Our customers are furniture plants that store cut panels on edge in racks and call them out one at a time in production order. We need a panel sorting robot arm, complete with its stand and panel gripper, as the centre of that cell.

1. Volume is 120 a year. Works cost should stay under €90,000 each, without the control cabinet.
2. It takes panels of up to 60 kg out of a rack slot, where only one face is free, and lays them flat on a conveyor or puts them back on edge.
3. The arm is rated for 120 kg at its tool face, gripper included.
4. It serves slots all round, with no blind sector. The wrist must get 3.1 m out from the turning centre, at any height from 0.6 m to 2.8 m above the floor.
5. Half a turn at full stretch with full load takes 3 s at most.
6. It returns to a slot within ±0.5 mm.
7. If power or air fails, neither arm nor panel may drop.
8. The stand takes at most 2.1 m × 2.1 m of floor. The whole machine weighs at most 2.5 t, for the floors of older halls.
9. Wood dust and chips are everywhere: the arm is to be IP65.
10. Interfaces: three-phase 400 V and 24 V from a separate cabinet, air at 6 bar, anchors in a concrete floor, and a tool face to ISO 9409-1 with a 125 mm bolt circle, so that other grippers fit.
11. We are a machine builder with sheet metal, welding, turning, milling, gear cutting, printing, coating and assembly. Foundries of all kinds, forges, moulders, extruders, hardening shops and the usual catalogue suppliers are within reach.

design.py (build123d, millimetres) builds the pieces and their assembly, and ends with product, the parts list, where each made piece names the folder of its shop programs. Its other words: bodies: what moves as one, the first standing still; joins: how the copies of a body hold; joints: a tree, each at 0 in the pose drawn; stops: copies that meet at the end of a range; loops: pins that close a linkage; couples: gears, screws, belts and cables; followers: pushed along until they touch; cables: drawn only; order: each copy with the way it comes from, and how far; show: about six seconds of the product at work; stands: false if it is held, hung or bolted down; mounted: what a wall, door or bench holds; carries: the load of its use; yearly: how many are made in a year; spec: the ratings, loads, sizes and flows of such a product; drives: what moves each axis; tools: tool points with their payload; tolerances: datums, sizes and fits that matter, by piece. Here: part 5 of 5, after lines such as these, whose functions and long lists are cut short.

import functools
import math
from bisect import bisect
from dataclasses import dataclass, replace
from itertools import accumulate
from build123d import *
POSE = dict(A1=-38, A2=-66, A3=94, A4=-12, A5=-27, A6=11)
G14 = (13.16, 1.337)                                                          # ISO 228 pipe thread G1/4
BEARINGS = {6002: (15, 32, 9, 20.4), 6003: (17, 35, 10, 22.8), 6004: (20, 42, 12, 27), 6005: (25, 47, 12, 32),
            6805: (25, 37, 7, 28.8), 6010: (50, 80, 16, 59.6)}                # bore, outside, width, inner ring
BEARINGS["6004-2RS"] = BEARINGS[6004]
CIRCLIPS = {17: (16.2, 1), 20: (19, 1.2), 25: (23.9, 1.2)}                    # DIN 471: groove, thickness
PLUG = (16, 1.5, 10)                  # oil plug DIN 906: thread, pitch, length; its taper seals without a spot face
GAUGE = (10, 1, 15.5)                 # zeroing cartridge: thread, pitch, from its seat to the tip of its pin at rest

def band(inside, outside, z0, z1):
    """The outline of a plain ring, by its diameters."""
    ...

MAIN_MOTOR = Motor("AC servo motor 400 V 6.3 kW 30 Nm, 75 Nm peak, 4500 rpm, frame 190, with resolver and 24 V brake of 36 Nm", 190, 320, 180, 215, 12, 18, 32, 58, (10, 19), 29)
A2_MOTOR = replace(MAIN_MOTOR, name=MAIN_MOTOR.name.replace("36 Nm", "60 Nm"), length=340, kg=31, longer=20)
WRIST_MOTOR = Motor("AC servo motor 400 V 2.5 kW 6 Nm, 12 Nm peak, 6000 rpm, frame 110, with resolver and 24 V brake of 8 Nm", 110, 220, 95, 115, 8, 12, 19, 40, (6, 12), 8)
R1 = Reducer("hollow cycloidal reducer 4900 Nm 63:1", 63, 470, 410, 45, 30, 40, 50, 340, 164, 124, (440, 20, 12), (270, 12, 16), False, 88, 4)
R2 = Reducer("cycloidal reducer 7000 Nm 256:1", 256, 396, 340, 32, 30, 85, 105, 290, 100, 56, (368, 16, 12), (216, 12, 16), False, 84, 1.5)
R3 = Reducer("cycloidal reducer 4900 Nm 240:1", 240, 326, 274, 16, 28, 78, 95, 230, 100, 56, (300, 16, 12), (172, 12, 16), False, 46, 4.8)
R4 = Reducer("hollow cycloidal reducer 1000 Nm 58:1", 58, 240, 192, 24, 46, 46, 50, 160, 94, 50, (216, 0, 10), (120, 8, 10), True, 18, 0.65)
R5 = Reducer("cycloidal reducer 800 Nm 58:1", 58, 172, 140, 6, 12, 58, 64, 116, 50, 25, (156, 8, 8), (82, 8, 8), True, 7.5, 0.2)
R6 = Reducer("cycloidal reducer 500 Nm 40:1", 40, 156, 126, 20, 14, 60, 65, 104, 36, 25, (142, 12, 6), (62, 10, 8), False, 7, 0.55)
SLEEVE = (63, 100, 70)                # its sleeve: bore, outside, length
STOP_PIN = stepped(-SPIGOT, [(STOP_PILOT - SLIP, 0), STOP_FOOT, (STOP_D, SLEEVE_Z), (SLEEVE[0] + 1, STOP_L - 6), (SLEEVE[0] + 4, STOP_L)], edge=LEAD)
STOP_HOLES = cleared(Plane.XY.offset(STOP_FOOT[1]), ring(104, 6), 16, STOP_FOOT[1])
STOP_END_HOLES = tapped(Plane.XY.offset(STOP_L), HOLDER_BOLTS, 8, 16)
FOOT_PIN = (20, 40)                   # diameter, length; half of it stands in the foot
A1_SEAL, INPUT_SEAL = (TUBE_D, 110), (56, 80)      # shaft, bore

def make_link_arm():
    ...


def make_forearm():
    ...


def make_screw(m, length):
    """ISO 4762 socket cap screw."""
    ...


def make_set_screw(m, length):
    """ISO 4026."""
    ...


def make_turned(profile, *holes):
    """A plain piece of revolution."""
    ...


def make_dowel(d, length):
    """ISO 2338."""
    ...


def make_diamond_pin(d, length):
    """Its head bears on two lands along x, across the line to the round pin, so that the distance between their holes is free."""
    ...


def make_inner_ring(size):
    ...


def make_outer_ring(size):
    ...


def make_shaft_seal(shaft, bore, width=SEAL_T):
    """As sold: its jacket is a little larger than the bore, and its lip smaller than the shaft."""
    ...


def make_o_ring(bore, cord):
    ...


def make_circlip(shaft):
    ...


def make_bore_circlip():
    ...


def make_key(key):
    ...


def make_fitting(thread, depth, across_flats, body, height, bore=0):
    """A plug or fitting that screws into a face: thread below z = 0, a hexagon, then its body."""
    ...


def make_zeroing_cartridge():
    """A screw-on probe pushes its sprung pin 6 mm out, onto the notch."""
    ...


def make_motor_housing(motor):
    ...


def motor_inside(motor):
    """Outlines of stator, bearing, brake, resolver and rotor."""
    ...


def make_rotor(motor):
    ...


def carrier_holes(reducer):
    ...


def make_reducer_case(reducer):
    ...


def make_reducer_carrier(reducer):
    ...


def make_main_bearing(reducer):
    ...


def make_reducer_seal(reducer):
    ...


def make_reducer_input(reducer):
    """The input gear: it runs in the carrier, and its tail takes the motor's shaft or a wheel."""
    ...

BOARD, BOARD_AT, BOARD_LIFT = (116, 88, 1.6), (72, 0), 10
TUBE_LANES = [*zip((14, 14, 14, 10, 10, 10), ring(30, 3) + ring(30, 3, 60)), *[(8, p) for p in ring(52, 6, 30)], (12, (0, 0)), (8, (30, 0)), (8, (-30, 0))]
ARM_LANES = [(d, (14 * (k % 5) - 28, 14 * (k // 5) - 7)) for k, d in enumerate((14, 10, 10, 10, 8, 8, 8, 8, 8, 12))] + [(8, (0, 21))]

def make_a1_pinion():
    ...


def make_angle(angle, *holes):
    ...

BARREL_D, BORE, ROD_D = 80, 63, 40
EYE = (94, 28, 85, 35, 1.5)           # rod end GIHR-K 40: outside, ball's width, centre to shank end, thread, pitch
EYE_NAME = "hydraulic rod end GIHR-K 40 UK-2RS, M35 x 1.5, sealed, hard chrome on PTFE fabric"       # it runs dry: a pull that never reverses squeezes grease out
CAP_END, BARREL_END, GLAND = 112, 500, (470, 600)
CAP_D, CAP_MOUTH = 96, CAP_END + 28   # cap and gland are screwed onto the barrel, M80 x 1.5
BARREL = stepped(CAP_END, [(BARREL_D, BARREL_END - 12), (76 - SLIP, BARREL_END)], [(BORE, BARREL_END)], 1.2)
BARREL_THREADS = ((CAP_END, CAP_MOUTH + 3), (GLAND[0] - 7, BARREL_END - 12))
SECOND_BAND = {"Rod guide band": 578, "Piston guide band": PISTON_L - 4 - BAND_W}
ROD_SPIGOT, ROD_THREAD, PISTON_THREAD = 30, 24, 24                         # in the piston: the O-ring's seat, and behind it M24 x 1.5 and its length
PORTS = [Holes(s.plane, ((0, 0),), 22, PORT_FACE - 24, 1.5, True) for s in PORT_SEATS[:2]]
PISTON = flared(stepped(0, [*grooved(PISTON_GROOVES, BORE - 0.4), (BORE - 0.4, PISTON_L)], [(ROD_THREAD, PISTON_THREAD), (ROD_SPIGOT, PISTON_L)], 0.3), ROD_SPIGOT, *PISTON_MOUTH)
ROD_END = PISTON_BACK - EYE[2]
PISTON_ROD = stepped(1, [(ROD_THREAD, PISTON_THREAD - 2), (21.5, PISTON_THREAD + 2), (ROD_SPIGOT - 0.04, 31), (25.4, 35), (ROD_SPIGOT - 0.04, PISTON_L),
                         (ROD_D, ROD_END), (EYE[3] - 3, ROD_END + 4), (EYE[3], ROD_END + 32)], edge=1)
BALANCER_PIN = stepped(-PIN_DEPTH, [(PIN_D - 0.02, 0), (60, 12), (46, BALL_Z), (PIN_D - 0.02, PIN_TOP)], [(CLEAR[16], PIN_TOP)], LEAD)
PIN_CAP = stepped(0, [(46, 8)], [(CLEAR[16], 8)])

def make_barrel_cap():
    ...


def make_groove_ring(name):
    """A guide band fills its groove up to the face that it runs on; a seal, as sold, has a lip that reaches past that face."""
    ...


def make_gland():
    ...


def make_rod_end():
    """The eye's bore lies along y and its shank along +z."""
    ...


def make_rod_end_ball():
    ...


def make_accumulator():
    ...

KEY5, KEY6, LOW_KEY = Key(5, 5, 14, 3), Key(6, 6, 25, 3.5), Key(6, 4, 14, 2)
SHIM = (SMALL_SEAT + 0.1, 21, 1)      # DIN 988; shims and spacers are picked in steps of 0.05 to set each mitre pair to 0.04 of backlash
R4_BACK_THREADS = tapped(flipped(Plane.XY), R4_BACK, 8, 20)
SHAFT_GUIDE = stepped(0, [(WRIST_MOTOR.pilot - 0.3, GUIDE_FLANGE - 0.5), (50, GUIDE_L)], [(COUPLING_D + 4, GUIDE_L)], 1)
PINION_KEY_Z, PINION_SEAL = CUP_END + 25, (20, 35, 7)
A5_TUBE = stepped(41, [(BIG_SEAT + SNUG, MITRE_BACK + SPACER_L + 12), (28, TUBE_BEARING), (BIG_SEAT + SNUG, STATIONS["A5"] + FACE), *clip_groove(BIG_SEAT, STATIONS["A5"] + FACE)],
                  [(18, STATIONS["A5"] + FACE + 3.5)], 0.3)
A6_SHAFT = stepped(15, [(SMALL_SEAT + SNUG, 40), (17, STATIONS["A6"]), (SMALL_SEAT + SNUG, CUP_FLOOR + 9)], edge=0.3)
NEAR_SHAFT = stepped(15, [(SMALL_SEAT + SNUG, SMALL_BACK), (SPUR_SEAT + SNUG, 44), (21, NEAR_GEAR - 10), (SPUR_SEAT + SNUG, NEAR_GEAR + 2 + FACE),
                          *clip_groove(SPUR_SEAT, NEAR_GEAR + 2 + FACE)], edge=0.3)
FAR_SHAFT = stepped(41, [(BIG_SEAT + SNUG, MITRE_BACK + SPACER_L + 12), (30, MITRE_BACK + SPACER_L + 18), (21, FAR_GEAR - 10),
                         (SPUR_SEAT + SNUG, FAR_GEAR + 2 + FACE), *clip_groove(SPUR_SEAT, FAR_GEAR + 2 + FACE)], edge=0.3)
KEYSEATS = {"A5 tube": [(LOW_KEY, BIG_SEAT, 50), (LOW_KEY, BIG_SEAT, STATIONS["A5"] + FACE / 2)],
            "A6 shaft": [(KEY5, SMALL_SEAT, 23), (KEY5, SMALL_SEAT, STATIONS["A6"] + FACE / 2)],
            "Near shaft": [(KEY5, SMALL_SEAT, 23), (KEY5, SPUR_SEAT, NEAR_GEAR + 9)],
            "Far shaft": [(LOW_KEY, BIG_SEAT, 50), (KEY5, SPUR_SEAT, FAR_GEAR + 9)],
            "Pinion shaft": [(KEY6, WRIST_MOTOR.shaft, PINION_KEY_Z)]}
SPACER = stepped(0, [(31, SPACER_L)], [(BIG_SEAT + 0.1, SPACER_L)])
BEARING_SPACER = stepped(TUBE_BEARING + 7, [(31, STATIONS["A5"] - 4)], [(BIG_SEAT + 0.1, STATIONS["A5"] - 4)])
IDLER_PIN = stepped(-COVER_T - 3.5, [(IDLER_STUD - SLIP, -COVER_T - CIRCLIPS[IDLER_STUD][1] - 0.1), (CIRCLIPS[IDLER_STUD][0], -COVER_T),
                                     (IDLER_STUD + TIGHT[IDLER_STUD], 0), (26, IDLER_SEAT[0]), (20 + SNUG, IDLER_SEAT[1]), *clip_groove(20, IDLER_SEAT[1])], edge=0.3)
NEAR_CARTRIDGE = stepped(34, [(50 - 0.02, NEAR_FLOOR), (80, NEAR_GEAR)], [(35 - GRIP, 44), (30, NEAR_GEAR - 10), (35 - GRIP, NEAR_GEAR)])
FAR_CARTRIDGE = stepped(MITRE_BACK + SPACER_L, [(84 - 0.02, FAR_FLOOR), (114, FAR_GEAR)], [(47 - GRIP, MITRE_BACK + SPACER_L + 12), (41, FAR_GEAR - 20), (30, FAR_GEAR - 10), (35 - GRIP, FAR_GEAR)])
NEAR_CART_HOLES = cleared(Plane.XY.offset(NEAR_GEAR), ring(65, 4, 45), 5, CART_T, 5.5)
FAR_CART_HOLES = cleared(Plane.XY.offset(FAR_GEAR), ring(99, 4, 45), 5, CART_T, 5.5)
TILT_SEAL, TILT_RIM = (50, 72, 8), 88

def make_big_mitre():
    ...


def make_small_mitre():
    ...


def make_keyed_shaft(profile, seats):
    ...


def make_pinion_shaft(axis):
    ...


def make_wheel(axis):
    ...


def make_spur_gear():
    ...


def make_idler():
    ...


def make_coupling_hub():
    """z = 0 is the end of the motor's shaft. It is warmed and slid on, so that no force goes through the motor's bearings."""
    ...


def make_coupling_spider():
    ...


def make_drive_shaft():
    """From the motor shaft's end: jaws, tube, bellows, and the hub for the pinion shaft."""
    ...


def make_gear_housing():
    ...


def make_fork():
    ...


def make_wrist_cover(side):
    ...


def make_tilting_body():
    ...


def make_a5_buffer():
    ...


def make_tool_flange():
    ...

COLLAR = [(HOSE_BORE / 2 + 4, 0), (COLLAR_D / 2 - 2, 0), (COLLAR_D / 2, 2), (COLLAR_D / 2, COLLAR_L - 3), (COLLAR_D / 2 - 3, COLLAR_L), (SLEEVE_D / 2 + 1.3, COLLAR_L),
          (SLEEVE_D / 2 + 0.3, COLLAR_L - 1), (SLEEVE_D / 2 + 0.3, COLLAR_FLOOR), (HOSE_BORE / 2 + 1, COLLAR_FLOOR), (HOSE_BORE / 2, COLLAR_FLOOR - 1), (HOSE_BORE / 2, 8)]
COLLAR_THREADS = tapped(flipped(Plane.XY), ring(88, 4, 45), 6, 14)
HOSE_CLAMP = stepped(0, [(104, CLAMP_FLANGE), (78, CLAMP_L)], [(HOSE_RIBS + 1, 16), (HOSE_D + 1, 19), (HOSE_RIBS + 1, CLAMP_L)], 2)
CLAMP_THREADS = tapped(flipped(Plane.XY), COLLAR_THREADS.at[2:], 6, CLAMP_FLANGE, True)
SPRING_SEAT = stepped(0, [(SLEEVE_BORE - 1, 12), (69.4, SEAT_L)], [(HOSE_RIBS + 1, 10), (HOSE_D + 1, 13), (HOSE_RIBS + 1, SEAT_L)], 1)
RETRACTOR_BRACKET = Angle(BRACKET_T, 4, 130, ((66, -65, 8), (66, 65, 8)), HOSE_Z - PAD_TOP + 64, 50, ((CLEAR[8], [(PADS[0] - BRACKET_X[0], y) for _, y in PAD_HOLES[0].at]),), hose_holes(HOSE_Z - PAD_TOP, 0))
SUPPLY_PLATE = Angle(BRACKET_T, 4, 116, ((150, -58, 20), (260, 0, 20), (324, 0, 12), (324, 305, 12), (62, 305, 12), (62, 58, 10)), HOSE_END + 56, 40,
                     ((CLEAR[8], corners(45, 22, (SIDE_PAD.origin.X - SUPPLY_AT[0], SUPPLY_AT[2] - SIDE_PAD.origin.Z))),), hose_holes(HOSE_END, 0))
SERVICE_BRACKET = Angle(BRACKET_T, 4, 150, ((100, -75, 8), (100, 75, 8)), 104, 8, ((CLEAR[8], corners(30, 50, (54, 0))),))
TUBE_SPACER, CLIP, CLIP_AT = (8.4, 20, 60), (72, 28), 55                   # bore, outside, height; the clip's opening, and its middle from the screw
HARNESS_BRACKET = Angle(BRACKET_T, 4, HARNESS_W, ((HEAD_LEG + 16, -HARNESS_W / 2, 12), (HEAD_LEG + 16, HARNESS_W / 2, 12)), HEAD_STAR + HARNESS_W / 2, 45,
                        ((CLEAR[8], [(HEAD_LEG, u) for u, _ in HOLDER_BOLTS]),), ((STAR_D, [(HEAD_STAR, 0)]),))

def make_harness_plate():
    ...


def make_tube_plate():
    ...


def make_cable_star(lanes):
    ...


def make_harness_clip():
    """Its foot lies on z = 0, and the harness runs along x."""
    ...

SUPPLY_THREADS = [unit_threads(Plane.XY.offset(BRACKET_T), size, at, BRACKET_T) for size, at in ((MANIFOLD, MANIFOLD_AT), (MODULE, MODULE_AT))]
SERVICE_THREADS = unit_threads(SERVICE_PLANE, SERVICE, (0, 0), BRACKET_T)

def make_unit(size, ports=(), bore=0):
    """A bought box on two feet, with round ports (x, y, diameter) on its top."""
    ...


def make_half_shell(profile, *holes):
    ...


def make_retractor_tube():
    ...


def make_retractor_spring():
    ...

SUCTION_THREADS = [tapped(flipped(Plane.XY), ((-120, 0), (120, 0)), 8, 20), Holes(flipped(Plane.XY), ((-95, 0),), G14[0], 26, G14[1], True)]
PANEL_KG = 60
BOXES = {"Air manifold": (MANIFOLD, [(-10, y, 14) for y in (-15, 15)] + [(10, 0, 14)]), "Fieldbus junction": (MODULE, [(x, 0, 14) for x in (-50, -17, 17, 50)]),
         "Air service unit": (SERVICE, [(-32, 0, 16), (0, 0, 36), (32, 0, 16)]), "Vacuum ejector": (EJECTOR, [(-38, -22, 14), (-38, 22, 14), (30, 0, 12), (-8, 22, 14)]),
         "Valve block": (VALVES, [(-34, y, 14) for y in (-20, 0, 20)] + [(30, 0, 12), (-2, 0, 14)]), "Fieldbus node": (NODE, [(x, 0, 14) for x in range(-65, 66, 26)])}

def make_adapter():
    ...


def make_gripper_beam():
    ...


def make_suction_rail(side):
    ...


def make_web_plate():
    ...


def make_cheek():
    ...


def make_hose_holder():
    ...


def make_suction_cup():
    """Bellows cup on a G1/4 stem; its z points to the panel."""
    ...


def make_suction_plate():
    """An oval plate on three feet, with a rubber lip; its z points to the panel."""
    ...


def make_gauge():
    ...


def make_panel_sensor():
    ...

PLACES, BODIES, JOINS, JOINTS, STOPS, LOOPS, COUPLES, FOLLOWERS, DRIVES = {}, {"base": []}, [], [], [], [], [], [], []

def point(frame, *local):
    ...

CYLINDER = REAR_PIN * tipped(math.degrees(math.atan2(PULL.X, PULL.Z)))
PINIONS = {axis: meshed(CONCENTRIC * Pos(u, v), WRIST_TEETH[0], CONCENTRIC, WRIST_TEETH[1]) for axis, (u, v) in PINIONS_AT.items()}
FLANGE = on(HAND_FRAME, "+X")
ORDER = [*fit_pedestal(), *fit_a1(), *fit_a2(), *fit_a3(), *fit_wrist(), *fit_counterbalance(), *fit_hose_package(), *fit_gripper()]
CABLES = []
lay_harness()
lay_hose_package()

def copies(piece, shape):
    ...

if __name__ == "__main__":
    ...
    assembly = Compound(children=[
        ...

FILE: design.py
        *copies("Main motor bearing", make_turned(motor_inside(MAIN_MOTOR)["bearing"])),  # Main motor bearing
        *copies("A1 pinion", make_a1_pinion()),  # A1 pinion
        *copies("Oil plug", make_set_screw(PLUG[0], PLUG[2])),  # Oil plug
        *copies("Zeroing cartridge", make_zeroing_cartridge()),  # Zeroing cartridge
        *copies("Shaft seal 56x80", make_shaft_seal(*INPUT_SEAL)),  # Shaft seal 56x80
        *copies("A2 reducer case", make_reducer_case(R2)),  # A2 reducer case
        *copies("A2 reducer carrier", make_reducer_carrier(R2)),  # A2 reducer carrier
        *copies("A2 reducer input gear", make_reducer_input(R2)),  # A2 reducer input gear
        *copies("A2 reducer main bearing", make_main_bearing(R2)),  # A2 reducer main bearing
        *copies("A2 reducer seal", make_reducer_seal(R2)),  # A2 reducer seal
        *copies("A2 motor housing", make_motor_housing(A2_MOTOR)),  # A2 motor housing
        *copies("A2 motor rotor", make_rotor(A2_MOTOR)),  # A2 motor rotor
        *copies("A2 motor stator", make_turned(motor_inside(A2_MOTOR)["stator"])),  # A2 motor stator
        *copies("A2 motor brake", make_turned(motor_inside(A2_MOTOR)["brake"])),  # A2 motor brake
        *copies("A2 motor resolver", make_turned(motor_inside(A2_MOTOR)["resolver"])),  # A2 motor resolver
        *copies("A2 motor bearing", make_turned(motor_inside(A2_MOTOR)["bearing"])),  # A2 motor bearing
        *copies("Link arm", make_link_arm()),  # Link arm
        *copies("Buffer pin", make_turned(STOP_PIN, STOP_HOLES, STOP_END_HOLES)),  # Buffer pin
        *copies("Buffer sleeve", make_turned(band(*SLEEVE[:2], 0, SLEEVE[2]))),  # Buffer sleeve
        *copies("Forearm", make_forearm()),  # Forearm
        *copies("A3 reducer case", make_reducer_case(R3)),  # A3 reducer case
        *copies("A3 reducer carrier", make_reducer_carrier(R3)),  # A3 reducer carrier
        *copies("A3 reducer input gear", make_reducer_input(R3)),  # A3 reducer input gear
        *copies("A3 reducer main bearing", make_main_bearing(R3)),  # A3 reducer main bearing
        *copies("A3 reducer seal", make_reducer_seal(R3)),  # A3 reducer seal
        *copies("A5 reducer case", make_reducer_case(R5)),  # A5 reducer case
        *copies("A5 reducer carrier", make_reducer_carrier(R5)),  # A5 reducer carrier
        *copies("A5 reducer input gear", make_reducer_input(R5)),  # A5 reducer input gear
        *copies("A5 reducer main bearing", make_main_bearing(R5)),  # A5 reducer main bearing
        *copies("A5 reducer seal", make_reducer_seal(R5)),  # A5 reducer seal
        *copies("Fork", make_fork()),  # Fork
        *copies("A5 buffer", make_a5_buffer()),  # A5 buffer
        *copies("A6 reducer case", make_reducer_case(R6)),  # A6 reducer case
        *copies("A6 reducer carrier", make_reducer_carrier(R6)),  # A6 reducer carrier
        *copies("A6 reducer input gear", make_reducer_input(R6)),  # A6 reducer input gear
        *copies("A6 reducer main bearing", make_main_bearing(R6)),  # A6 reducer main bearing
        *copies("A6 reducer seal", make_reducer_seal(R6)),  # A6 reducer seal
        *copies("Tilting body", make_tilting_body()),  # Tilting body
        *copies("Shaft seal 50x72", make_shaft_seal(*TILT_SEAL)),  # Shaft seal 50x72
        *copies("Shim ring", make_turned(band(*SHIM[:2], 0, SHIM[2]))),  # Shim ring
        *copies("Small mitre gear", make_small_mitre()),  # Small mitre gear
        *copies("Tool flange", make_tool_flange()),  # Tool flange
        *copies("Spur gear", make_spur_gear()),  # Spur gear
        *copies("A4 reducer case", make_reducer_case(R4)),  # A4 reducer case
        *copies("A4 reducer carrier", make_reducer_carrier(R4)),  # A4 reducer carrier
        *copies("A4 reducer input gear", make_reducer_input(R4)),  # A4 reducer input gear
        *copies("A4 reducer main bearing", make_main_bearing(R4)),  # A4 reducer main bearing
        *copies("A4 reducer seal", make_reducer_seal(R4)),  # A4 reducer seal
        *copies("A5 tube", make_keyed_shaft(A5_TUBE, KEYSEATS["A5 tube"])),  # A5 tube
        *copies("Mitre spacer", make_turned(SPACER)),  # Mitre spacer
        *copies("Bearing spacer", make_turned(BEARING_SPACER)),  # Bearing spacer
        *copies("Big mitre gear", make_big_mitre()),  # Big mitre gear
        *copies("A6 shaft", make_keyed_shaft(A6_SHAFT, KEYSEATS["A6 shaft"])),  # A6 shaft
        *copies("A4 wheel", make_wheel("A4")),  # A4 wheel
        *copies("A5 wheel", make_wheel("A5")),  # A5 wheel
        *copies("A6 wheel", make_wheel("A6")),  # A6 wheel
        *copies("Far cartridge", make_turned(FAR_CARTRIDGE, FAR_CART_HOLES)),  # Far cartridge
        *copies("Far shaft", make_keyed_shaft(FAR_SHAFT, KEYSEATS["Far shaft"])),  # Far shaft
        *copies("Near cartridge", make_turned(NEAR_CARTRIDGE, NEAR_CART_HOLES)),  # Near cartridge
        *copies("Near shaft", make_keyed_shaft(NEAR_SHAFT, KEYSEATS["Near shaft"])),  # Near shaft
        *copies("Far cover", make_wrist_cover("far")),  # Far cover
        *copies("Idler pin", make_turned(IDLER_PIN)),  # Idler pin

        *copies("Idler", make_idler()),  # Idler
        *copies("Near cover", make_wrist_cover("near")),  # Near cover
        *copies("Gear housing", make_gear_housing()),  # Gear housing
        *copies("A4 pinion shaft", make_pinion_shaft("A4")),  # A4 pinion shaft
        *copies("A5 pinion shaft", make_pinion_shaft("A5")),  # A5 pinion shaft
        *copies("A6 pinion shaft", make_pinion_shaft("A6")),  # A6 pinion shaft
        *copies("Shaft seal 20x35", make_shaft_seal(*PINION_SEAL)),  # Shaft seal 20x35
        *copies("Drive shaft", make_drive_shaft()),  # Drive shaft
        *copies("Coupling hub", make_coupling_hub()),  # Coupling hub
        *copies("Coupling spider", make_coupling_spider()),  # Coupling spider
        *copies("Shaft guide", make_turned(SHAFT_GUIDE)),  # Shaft guide
        *copies("Wrist motor housing", make_motor_housing(WRIST_MOTOR)),  # Wrist motor housing
        *copies("Wrist motor rotor", make_rotor(WRIST_MOTOR)),  # Wrist motor rotor
        *copies("Wrist motor stator", make_turned(motor_inside(WRIST_MOTOR)["stator"])),  # Wrist motor stator
        *copies("Wrist motor brake", make_turned(motor_inside(WRIST_MOTOR)["brake"])),  # Wrist motor brake
        *copies("Wrist motor resolver", make_turned(motor_inside(WRIST_MOTOR)["resolver"])),  # Wrist motor resolver
        *copies("Wrist motor bearing", make_turned(motor_inside(WRIST_MOTOR)["bearing"])),  # Wrist motor bearing
        *copies("Balancer barrel", make_turned(BARREL)),  # Balancer barrel
        *copies("Balancer gland", make_gland()),  # Balancer gland
        *copies("Piston", make_turned(PISTON)),  # Piston
        *copies("Piston rod", make_turned(PISTON_ROD)),  # Piston rod
        *copies("Piston guide band", make_groove_ring("Piston guide band")),  # Piston guide band
        *copies("Piston seal", make_groove_ring("Piston seal")),  # Piston seal
        *copies("Rod guide band", make_groove_ring("Rod guide band")),  # Rod guide band
        *copies("Rod buffer seal", make_groove_ring("Rod buffer seal")),  # Rod buffer seal
        *copies("Rod seal", make_groove_ring("Rod seal")),  # Rod seal
        *copies("Rod wiper", make_groove_ring("Rod wiper")),  # Rod wiper
        *copies("Barrel cap", make_barrel_cap()),  # Barrel cap
        *copies("Breather", make_fitting(5, 5, 8, 7, 9)),  # Breather
        *copies("Rod end", make_rod_end()),  # Rod end
        *copies("Rod end ball", make_rod_end_ball()),  # Rod end ball
        *copies("Accumulator", make_accumulator()),  # Accumulator
        *copies("Pressure gauge", make_gauge()),  # Pressure gauge
        *copies("Balancer pin", make_turned(BALANCER_PIN)),  # Balancer pin
        *copies("Pin cap", make_turned(PIN_CAP)),  # Pin cap
        *copies("Retractor collar", make_turned(COLLAR, COLLAR_THREADS)),  # Retractor collar
        *copies("Retractor tube", make_retractor_tube()),  # Retractor tube
        *copies("Spring seat", make_turned(SPRING_SEAT)),  # Spring seat
        *copies("Retractor spring", make_retractor_spring()),  # Retractor spring
        *copies("Retractor bracket", make_angle(RETRACTOR_BRACKET)),  # Retractor bracket
        *copies("Supply plate", make_angle(SUPPLY_PLATE, *SUPPLY_THREADS)),  # Supply plate
        *copies("Hose clamp", make_half_shell(HOSE_CLAMP, CLAMP_THREADS)),  # Hose clamp
        *copies("Air manifold", make_unit(*BOXES["Air manifold"])),  # Air manifold
        *copies("Fieldbus junction", make_unit(*BOXES["Fieldbus junction"])),  # Fieldbus junction
        *copies("Service bracket", make_angle(SERVICE_BRACKET, SERVICE_THREADS)),  # Service bracket
        *copies("Air service unit", make_unit(*BOXES["Air service unit"])),  # Air service unit
        *copies("Hose holder", make_hose_holder()),  # Hose holder
        *copies("Gripper adapter", make_adapter()),  # Gripper adapter
        *copies("Gripper beam", make_gripper_beam()),  # Gripper beam
        *copies("Web plate", make_web_plate()),  # Web plate
        *copies("Suction plate", make_suction_plate()),  # Suction plate
        *copies("Vacuum fitting", make_fitting(G14[0], 9, 17, 15, 22, 8)),  # Vacuum fitting
        *copies("Rail plug", make_fitting(G14[0], 9, 17, 15, 5)),  # Rail plug
        *copies("Upper suction rail", make_suction_rail("upper")),  # Upper suction rail
        *copies("Suction cup", make_suction_cup()),  # Suction cup
        *copies("Lower suction rail", make_suction_rail("lower")),  # Lower suction rail
        *copies("Cheek", make_cheek()),  # Cheek
        *copies("Vacuum ejector", make_unit(*BOXES["Vacuum ejector"])),  # Vacuum ejector
        *copies("Valve block", make_unit(*BOXES["Valve block"])),  # Valve block
        *copies("Fieldbus node", make_unit(*BOXES["Fieldbus node"])),  # Fieldbus node
        *copies("Panel sensor", make_panel_sensor()),  # Panel sensor
        *copies("Harness plate", make_harness_plate()),  # Harness plate
        *copies("Cable star", make_cable_star(ARM_LANES)),  # Cable star
        *copies("Harness bracket", make_angle(HARNESS_BRACKET)),  # Harness bracket
        *copies("Spacer sleeve", make_turned(band(*TUBE_SPACER[:2], 0, TUBE_SPACER[2]))),  # Spacer sleeve
        *copies("Tube plate", make_tube_plate()),  # Tube plate
        *copies("Tube star", make_cable_star(TUBE_LANES)),  # Tube star
        *copies("Harness clip", make_harness_clip()),  # Harness clip
        *copies("Circlip 17", make_circlip(17)),  # Circlip 17
        *copies("Circlip 20", make_circlip(20)),  # Circlip 20
        *copies("Circlip 25", make_circlip(25)),  # Circlip 25
        *copies("Circlip 42", make_bore_circlip()),  # Circlip 42
        *copies("Dowel 5x16", make_dowel(5, 16)),  # Dowel 5x16
        *copies("Dowel 10x20", make_dowel(10, 20)),  # Dowel 10x20
        *copies("Dowel 10x30", make_dowel(10, 30)),  # Dowel 10x30
        *copies("Dowel 16x40", make_dowel(16, 40)),  # Dowel 16x40
        *copies("Dowel 20x40", make_dowel(*FOOT_PIN)),  # Dowel 20x40
        *copies("Diamond pin", make_diamond_pin(*FOOT_PIN)),  # Diamond pin
        *copies("Inner ring 6002", make_inner_ring(6002)),  # Inner ring 6002
        *copies("Inner ring 6003", make_inner_ring(6003)),  # Inner ring 6003
        *copies("Inner ring 6004", make_inner_ring(6004)),  # Inner ring 6004
        *copies("Inner ring 6004-2RS", make_inner_ring(6004)),  # Inner ring 6004-2RS
        *copies("Inner ring 6005", make_inner_ring(6005)),  # Inner ring 6005
        *copies("Inner ring 6010", make_inner_ring(6010)),  # Inner ring 6010
        *copies("Inner ring 6805", make_inner_ring(6805)),  # Inner ring 6805
        *copies("Key 5x5x14", make_key(KEY5)),  # Key 5x5x14
        *copies("Key 6x4x14", make_key(LOW_KEY)),  # Key 6x4x14
        *copies("Key 6x6x25", make_key(KEY6)),  # Key 6x6x25
        *copies("O-ring 25x3", make_o_ring(25, 3)),  # O-ring 25x3
        *copies("O-ring 75x3", make_o_ring(75, 3)),  # O-ring 75x3
        *copies("Outer ring 6002", make_outer_ring(6002)),  # Outer ring 6002
        *copies("Outer ring 6003", make_outer_ring(6003)),  # Outer ring 6003
        *copies("Outer ring 6004", make_outer_ring(6004)),  # Outer ring 6004
        *copies("Outer ring 6004-2RS", make_outer_ring(6004)),  # Outer ring 6004-2RS
        *copies("Outer ring 6005", make_outer_ring(6005)),  # Outer ring 6005
        *copies("Outer ring 6010", make_outer_ring(6010)),  # Outer ring 6010
        *copies("Outer ring 6805", make_outer_ring(6805)),  # Outer ring 6805
        *copies("Screw M3x6", make_screw(3, 6)),  # Screw M3x6
        *copies("Screw M4x10", make_screw(4, 10)),  # Screw M4x10
        *copies("Screw M4x12", make_screw(4, 12)),  # Screw M4x12
        *copies("Screw M5x16", make_screw(5, 16)),  # Screw M5x16
        *copies("Screw M5x20", make_screw(5, 20)),  # Screw M5x20
        *copies("Screw M6x16", make_screw(6, 16)),  # Screw M6x16
        *copies("Screw M6x25", make_screw(6, 25)),  # Screw M6x25
        *copies("Screw M6x30", make_screw(6, 30)),  # Screw M6x30
        *copies("Screw M6x50", make_screw(6, 50)),  # Screw M6x50
        *copies("Screw M8x16", make_screw(8, 16)),  # Screw M8x16
        *copies("Screw M8x25", make_screw(8, 25)),  # Screw M8x25
        *copies("Screw M8x70", make_screw(8, 70)),  # Screw M8x70
        *copies("Screw M8x80", make_screw(8, 80)),  # Screw M8x80
        *copies("Screw M8x110", make_screw(8, 110)),  # Screw M8x110
        *copies("Screw M10x30", make_screw(10, 30)),  # Screw M10x30
        *copies("Screw M10x45", make_screw(10, 45)),  # Screw M10x45
        *copies("Screw M10x80", make_screw(10, 80)),  # Screw M10x80
        *copies("Screw M10x180", make_screw(10, 180)),  # Screw M10x180
        *copies("Screw M12x35", make_screw(12, 35)),  # Screw M12x35
        *copies("Screw M12x50", make_screw(12, 50)),  # Screw M12x50
        *copies("Screw M16x50", make_screw(16, 50)),  # Screw M16x50
        *copies("Screw M16x55", make_screw(16, 55)),  # Screw M16x55
        *copies("Screw M16x70", make_screw(16, 70)),  # Screw M16x70
        *copies("Screw M16x110", make_screw(16, 110)),  # Screw M16x110
        *copies("Set screw M8x10", make_set_screw(8, 10)),  # Set screw M8x10
        *copies("Set screw M8x20", make_set_screw(8, 20)),  # Set screw M8x20
    ])

# ================================================================ the product
ARM_PAINT, DARK_PAINT, BLACK = "#6f7f94 paint", "#3a3e49 paint", "#1c1d21 paint"
IRON, CAST_ALUMINIUM, STEEL, ALUMINIUM = "ductile iron", "aluminium A356", "mild steel S235", "aluminium 6061-T6"
GEAR_STEEL, SHAFT_STEEL, ALLOY_STEEL = "case-hardening steel 16MnCr5", "steel C45", "alloy steel 42CrMo4"
MADE = [
    (STEEL, DARK_PAINT, "Sole", "Post", "Post cap", "Rail", "Cross beam", "Top plate"), ("steel DC01", DARK_PAINT, "Door", "Corner cover"),
    (IRON, "#4a505e paint", "Base"), (IRON, ARM_PAINT, "Carousel", "Link arm", "Tilting body"), (CAST_ALUMINIUM, ARM_PAINT, "Forearm", "Fork"),
    (ALUMINIUM, ARM_PAINT, "Gear housing", "Near cover", "Far cover"), (ALUMINIUM, DARK_PAINT, "Connector plate"), ("FR4", "green plastic", "Resolver board"),
    (GEAR_STEEL, "steel", "A1 centre gear", "A1 pinion", "Spur gear", "Idler", *[f"{axis} {gear}" for axis in PINIONS for gear in ("wheel", "pinion shaft")]),
    (ALLOY_STEEL, "steel", "A5 tube", "A6 shaft", "Near shaft", "Far shaft", "Tool flange", "Balancer pin"), (ALLOY_STEEL, "chrome", "Piston rod"),
    (SHAFT_STEEL, "steel", "Near cartridge", "Far cartridge", "Mitre spacer", "Bearing spacer", "Idler pin", "Piston"), (SHAFT_STEEL, "blackened steel", "Stop guide", "Gauge post", "Pin cap"),
    (ALLOY_STEEL, "blackened steel", "Buffer pin", "Trailing stop"), ("structural steel S355", "zinc steel", "Gripper adapter"),
    ("structural steel S355", "steel", "Cable tube"), ("structural steel S355", BLACK, "Balancer barrel", "Barrel cap", "Balancer gland"),
    (STEEL, BLACK, "Retractor bracket", "Supply plate", "Service bracket", "Tube plate", "Harness plate", "Harness bracket"),
    ("acetal (POM)", "black plastic", "Retractor collar", "Shaft guide"),
    ("spring steel", "steel", "Retractor spring"), (ALUMINIUM, "aluminium", "Web plate", "Upper suction rail", "Lower suction rail", "Hose holder"),
    (ALUMINIUM, "#2a2530 paint", "Gripper beam", "Cheek")]


def thread(male, d, pitch, start, end, frame=Pos()):
    return {"male": male, "d": d, "pitch": pitch, "from": point(frame, 0, 0, start), "to": point(frame, 0, 0, end)}


def tapped_threads(*patterns):
    return [thread(False, h.d, h.pitch, 0, -h.depth, place) for h in patterns if h.pitch for place in h.places]


def bought(name, material, finish, grams, *threads):
    return {"bought": name, "material": material, "finish": finish, "grams": round(grams, 1), **({"threads": list(threads)} if threads else {})}


def stem(d, pitch, depth):
    return thread(True, d, pitch, 0, -depth)


PIECES = {name: {"folder": name.lower().replace(" ", "_"), "material": material, "finish": finish} for material, finish, *names in MADE for name in names}
for name, threads in {"Balancer barrel": [thread(True, BARREL_D, 1.5, *ends) for ends in BARREL_THREADS], "Balancer gland": [thread(False, BARREL_D, 1.5, GLAND[0] - 4, BARREL_END - 16)],
                      "Barrel cap": [thread(False, BARREL_D, 1.5, CAP_END + 4, CAP_MOUTH)], "Piston": [thread(False, ROD_THREAD, 1.5, 0, PISTON_THREAD)],
                      "Piston rod": [thread(True, ROD_THREAD, 1.5, 1, PISTON_THREAD - 2), thread(True, *EYE[3:], ROD_END + 4, ROD_END + 32)]}.items():
    PIECES[name]["threads"] = threads
for name in PLACES:
    kind, _, size = name.rpartition(" ")
    if standard := {"Screw": "ISO4762", "Set screw": "ISO4026", "Dowel": "ISO2338"}.get(kind):
        PIECES[name] = {"bought": f"{standard} {size}"}
    elif kind == "O-ring":            # they hold the counterbalance's full pressure without back-up rings
        PIECES[name] = bought(f"O-ring {size}, polyurethane 93 Shore A, 400 bar", "rubber PU", "black rubber", 0.0095 * math.prod(map(float, size.split("x"))))
    elif kind == "Key":
        PIECES[name] = bought(f"parallel key DIN 6885 A {size}", "steel", "steel", 0.0075 * math.prod(map(float, size.split("x"))))
for name, motor in (("Main motor", MAIN_MOTOR), ("A2 motor", A2_MOTOR), ("Wrist motor", WRIST_MOTOR)):
    for part, share, material, finish in (("housing", 0.24, "aluminium", BLACK), ("stator", 0.42, "steel", "copper"), ("rotor", 0.22, "steel", "steel"),
                                          ("brake", 0.09, "steel", "zinc steel"), ("resolver", 0.014, "steel", "brass"), ("bearing", 0.008, "steel", "steel")):
        PIECES[f"{name} {part}"] = bought(motor.name, material, finish, 1000 * share * motor.kg)
for axis, reducer in zip(POSE, (R1, R2, R3, R4, R5, R6)):
    for part, share, finish, holes in (("case", 0.31, "#4a505e paint", [R4_BACK_THREADS] * (reducer is R4)), ("carrier", 0.63, "steel", [carrier_holes(reducer)]),
                                       ("input gear", reducer.gear_kg / reducer.kg, "steel", []), ("main bearing", 0.029, "steel", []), ("seal", 0.002, "black rubber", [])):
        PIECES[f"{axis} reducer {part}"] = bought(reducer.name, "rubber" if part == "seal" else "steel", finish, 1000 * share * reducer.kg, *tapped_threads(*holes))
PIECES |= {
    "Cover screw": {"bought": "ISO7380 M6x10"}, "Foot bolt": {"bought": "ISO4017 M24x60"}, "Foot washer": {"bought": "ISO7089 M24"},
    "Inner ring 6010": bought("ball bearing 6010-2RS, 50 x 80 x 16", "steel", "steel", 100), "Outer ring 6010": bought("ball bearing 6010-2RS, 50 x 80 x 16", "steel", "steel", 160),
    # Bearings that are pressed at both rings have the larger clearance, C3
    **{f"{part} ring {size}": bought("ball bearing {} C3, {} x {} x {}".format(size, *BEARINGS[size]), "steel", "steel", share * grams)
       for size, grams in {6002: 30, 6003: 38, 6004: 67, 6005: 78, 6805: 22}.items() for part, share in (("Inner", 0.4), ("Outer", 0.6))},
    **{f"{part} ring 6004-2RS": bought("ball bearing 6004-2RS C3, 20 x 42 x 12, greased for life", "steel", "steel", grams) for part, grams in (("Inner", 27), ("Outer", 42))},
    "Diamond pin": bought("diamond locating pin 20 x 40, hardened and ground, shank s6, head 19.94", "steel", "steel", 75),
    **{f"Circlip {d}": bought(f"circlip DIN 471 {d} x {t}", "spring steel", "blackened steel", 0.065 * d * t) | {"flexible": True} for d, (_, t) in CIRCLIPS.items()},
    "Circlip 42": bought("circlip DIN 472 42 x 1.75", "spring steel", "blackened steel", 5.4) | {"flexible": True},
    "Blanking plug": bought("blanking plug for a 40 mm hole", "HDPE", "#8a8f99 plastic", 6),
    "Shaft seal 90x110": bought("radial shaft seal DIN 3760 90 x 110 x 10, FKM", "rubber FKM", "black rubber", 45),
    "Shaft seal 56x80": bought("radial shaft seal DIN 3760 56 x 80 x 10, FKM", "rubber FKM", "black rubber", 35),
    "Shaft seal 50x72": bought("radial shaft seal DIN 3760 50 x 72 x 8, FKM", "rubber FKM", "black rubber", 26),
    "Shaft seal 20x35": bought("radial shaft seal DIN 3760 20 x 35 x 7, FKM", "rubber FKM", "black rubber", 8),
    "Shim ring": bought("shim ring DIN 988 15 x 21 x 1", "steel", "steel", 1.3),
    "Drive shaft": bought("balanced line shaft 42 x 1100, 17 Nm, 5000 rpm, with jaw hub size 19 and bellows hub, bore 19 P6 with keyway", "steel", "steel", 2100),
    "Coupling hub": bought("backlash-free jaw coupling hub size 19, bore 19 P6 with keyway", "steel", "steel", 210),
    "Coupling spider": bought("preloaded coupling spider size 19, polyurethane 98 Shore A, 17 Nm", "rubber", "#c0281e rubber", 8),
    "A5 buffer": bought("polyurethane stop buffer 36 x 7 on a steel disc, with stud M8", "rubber", "black rubber", 28, stem(8, 1.25, 9)),
    "Cable seal": bought("slit multi-cable seal for an opening 270 x 102, 15 cables, NBR", "rubber NBR", "black rubber", 620),
    "Tube grommet": bought("edge grommet for an 80 mm bore, NBR", "rubber NBR", "black rubber", 18),
    "Cable star": bought("slit cable star for an 84 mm hole in 4 mm plate, 11 cables, NBR", "rubber NBR", "black rubber", 105),
    "Tube star": bought("slit cable star for an 84 mm hole in 4 mm plate, 15 cables, NBR", "rubber NBR", "black rubber", 100),
    "Harness clip": bought("rubber-lined steel harness clip 72 x 28, for M8", "steel", "black rubber", 45), "Spacer sleeve": bought("spacer sleeve 20 x 8.4 x 60", "steel", "zinc steel", 120),
    "Board spacer": bought("hexagon spacer M3 x 10, male and female", "brass", "brass", 2, stem(3, 0.5, 5), thread(False, 3, 0.5, BOARD_LIFT, BOARD_LIFT - 7)),
    "Motor connector": bought("heavy-duty connector size 24B, keyed, 9 x 40 A and 9 x 16 A 500 V, 12 x 10 A and earth", "aluminium", "#8a8f99 paint", 560),
    "Data connector": bought("M23 panel socket, keyed, 17 poles, 24 V supply and bus, M20", "brass", "nickel", 60, stem(20, 1.5, 12)),
    "Bus connector": bought("M23 panel socket, keyed, 9 poles, the gripper's 24 V and fieldbus, M20", "brass", "nickel", 60, stem(20, 1.5, 12)),
    "Air inlet": bought("bulkhead air fitting G1/2 to 12 mm tube, M20", "brass", "brass", 60, stem(20, 1.5, 12)),
    "Earth stud": bought("earthing stud M8", "brass", "brass", 20, stem(8, 1.25, 8)),
    "Oil plug": bought("taper screw plug DIN 906 M16 x 1.5, with magnet", "steel", "zinc steel", 13, stem(*PLUG)),
    "Zeroing cartridge": bought("zeroing gauge cartridge M10 x 1, pin stroke 6, with cap", "steel", "zinc steel", 18, stem(*GAUGE[:2], 12)),
    "Buffer sleeve": bought("polyurethane spring tube 100 x 63 x 70, 92 Shore A", "rubber", "black rubber", 400),
    "Trailing sleeve": bought("polyurethane spring tube 70 x 36 x 60, 92 Shore A", "rubber", "black rubber", 200),
    "Piston seal": bought("piston seal 63 x 52 x 4.2, polyurethane on NBR, 400 bar", "rubber NBR", "black rubber", 5),
    "Rod buffer seal": bought("rod buffer seal 40 x 50.7 x 4.2, polyurethane on NBR, 400 bar", "rubber NBR", "black rubber", 4),
    "Rod seal": bought("rod U-seal 40 x 48 x 6.3, NBR and fabric, 400 bar", "rubber NBR", "black rubber", 4), "Rod wiper": bought("rod wiper 40 x 48 x 5, NBR", "rubber NBR", "black rubber", 3),
    **{name: bought(f"guide strip 9.7 x 1.5, bronze-filled PTFE, cut for {d} mm", "PTFE", "#8a6a48 plastic", d / 7) | {"flexible": True} for name, d in zip(SECOND_BAND, (ROD_D, BORE))},
    "Breather": bought("sintered breather filter M5", "brass", "brass", 4, stem(5, 0.8, 5)),
    "Hose clamp": bought("half shell of a flange clamp for corrugated hose NW 48", "PA6", "black plastic", 85, *tapped_threads(CLAMP_THREADS)),
    "Spring seat": bought("two-part spring seat for corrugated hose NW 48, with its screws", "PA6", "black plastic", 85),
    "Suction plate": bought("oval suction plate 430 x 96 with NBR lip and check valve, 2 x M8, G1/4", "aluminium", "#3b6fb0 rubber", 1300, *tapped_threads(*SUCTION_THREADS)),
    "Rod end": bought(EYE_NAME, "steel", "blackened steel", 1700, thread(False, *EYE[3:], EYE[2], EYE[2] - 36)),
    "Rod end ball": bought(EYE_NAME, "steel", "steel", 200),
    "Accumulator": bought("diaphragm accumulator 0.75 l, 330 bar, M22 x 1.5", "steel", BLACK, 4800, stem(22, 1.5, 14)),
    "Pressure gauge": bought("pressure gauge 63 mm, 400 bar, with filling valve and burst disc, G1/4", "steel", "steel", 220, stem(*G14, 12)),
    "Big mitre gear": bought("hardened mitre gear, lapped as a pair, module 2.5, 30 teeth, bore 25 P6 with keyway", "steel", "steel", 385),
    "Small mitre gear": bought("hardened mitre gear, lapped as a pair, module 2, 20 teeth, bore 15 P6 with keyway", "steel", "steel", 63),
    "Retractor tube": bought("corrugated polyamide conduit NW 95, cut to length", "PA6", "black plastic", 420),
    "Air manifold": bought("air distributor block, 3 ports G1/4", "aluminium", "aluminium", 280), "Fieldbus junction": bought("fieldbus junction 24 V 4 A, 4 x M12", "PA6", "#34363c plastic", 260),
    "Air service unit": bought("air filter-regulator G1/2, 6 bar, with gauge", "aluminium", "#34363c paint", 850),
    "Vacuum ejector": bought("multi-stage vacuum ejector 300 l/min with check valve, 24 V vent valve and vacuum switch", "aluminium", "aluminium", 700),
    "Valve block": bought("valve block, 2 x 3/2 solenoid valves 24 V 2 W", "aluminium", "#c5c8cf paint", 650), "Fieldbus node": bought("fieldbus I/O node 24 V, 6 x M12", "PA6", "#34363c plastic", 300),
    "Panel sensor": bought("diffuse light sensor M18, 24 V", "brass", "nickel", 55, stem(18, 1, 14)),
    "Vacuum fitting": bought("push-in fitting G1/4 for 10 mm tube", "brass", "nickel", 22, stem(*G14, 9)), "Rail plug": bought("screw plug G1/4", "brass", "nickel", 14, stem(*G14, 9)),
    "Suction cup": bought("bellows suction cup 62 mm with check valve, G1/4", "rubber NBR", "#3b6fb0 rubber", 48, stem(*G14, 11))}

CYCLE = (((0, -14, 26, 0, -12, 0), 1), ((110, 30, -8, 12, -32, -101), 1.6), ((110, 52, -24, 12, -29, -101), 0.8), ((-85, -14, 10, 45, 10, -40), 2), ((0, 0, 0, 0, 0, 0), 1.2))

product = {
    "name": "Panel sorting robot",
    "yearly": 120,
    "pieces": PIECES,
    "bodies": BODIES,
    "joins": JOINS,
    "joints": JOINTS,
    "stops": STOPS,
    "loops": LOOPS,
    "couples": COUPLES,
    "followers": FOLLOWERS,
    "drives": DRIVES,
    # The stop guide and the wrist's covers are screwed on, and their dowel holes are then reamed through both pieces
    "tolerances": {"together": [["Base", "Stop guide"], ["Fork", "Far cover"], ["Fork", "Near cover"]]},
    "tools": [{"on": "Tool flange-1", "at": point(FLANGE), "payload_kg": 120}],       # the arm's rating, which gripper and panel share
    "carries": [{"on": ["Suction plate-1", "Suction plate-2"], "newtons": round(9.81 * PANEL_KG)}],       # the heaviest panel that this gripper takes
    "cables": CABLES,
    "order": ORDER,
    "show": [{"move": dict(zip(POSE, angles)), "seconds": seconds} for angles, seconds in CYCLE],
    "stands": False,
    # It works in a fenced cell; the fence and the soles' twelve floor anchors belong to the site, and are not listed
    "mounted": [f"Sole-{k + 1}" for k in range(4)],
    # 1200 kg of arm, and an estimate of 1000 kg for pedestal, gripper and hose package
    "spec": {"grams": 2_200_000, "volts": 400, "ip": 65, "mates": [["Tool flange-1", "PCD 125"]],
             "loads": [{"in": "Balancer barrel-1", "bar": 275}],
             "flows": [{"of": "oil", "bar": 275, "in": point(CYLINDER * PORTS[0].places[0], 0, 0, 30), "out": point(CYLINDER, (BORE + ROD_D) / 4, 0, BARREL_END - 6), "bore": 8}]}}
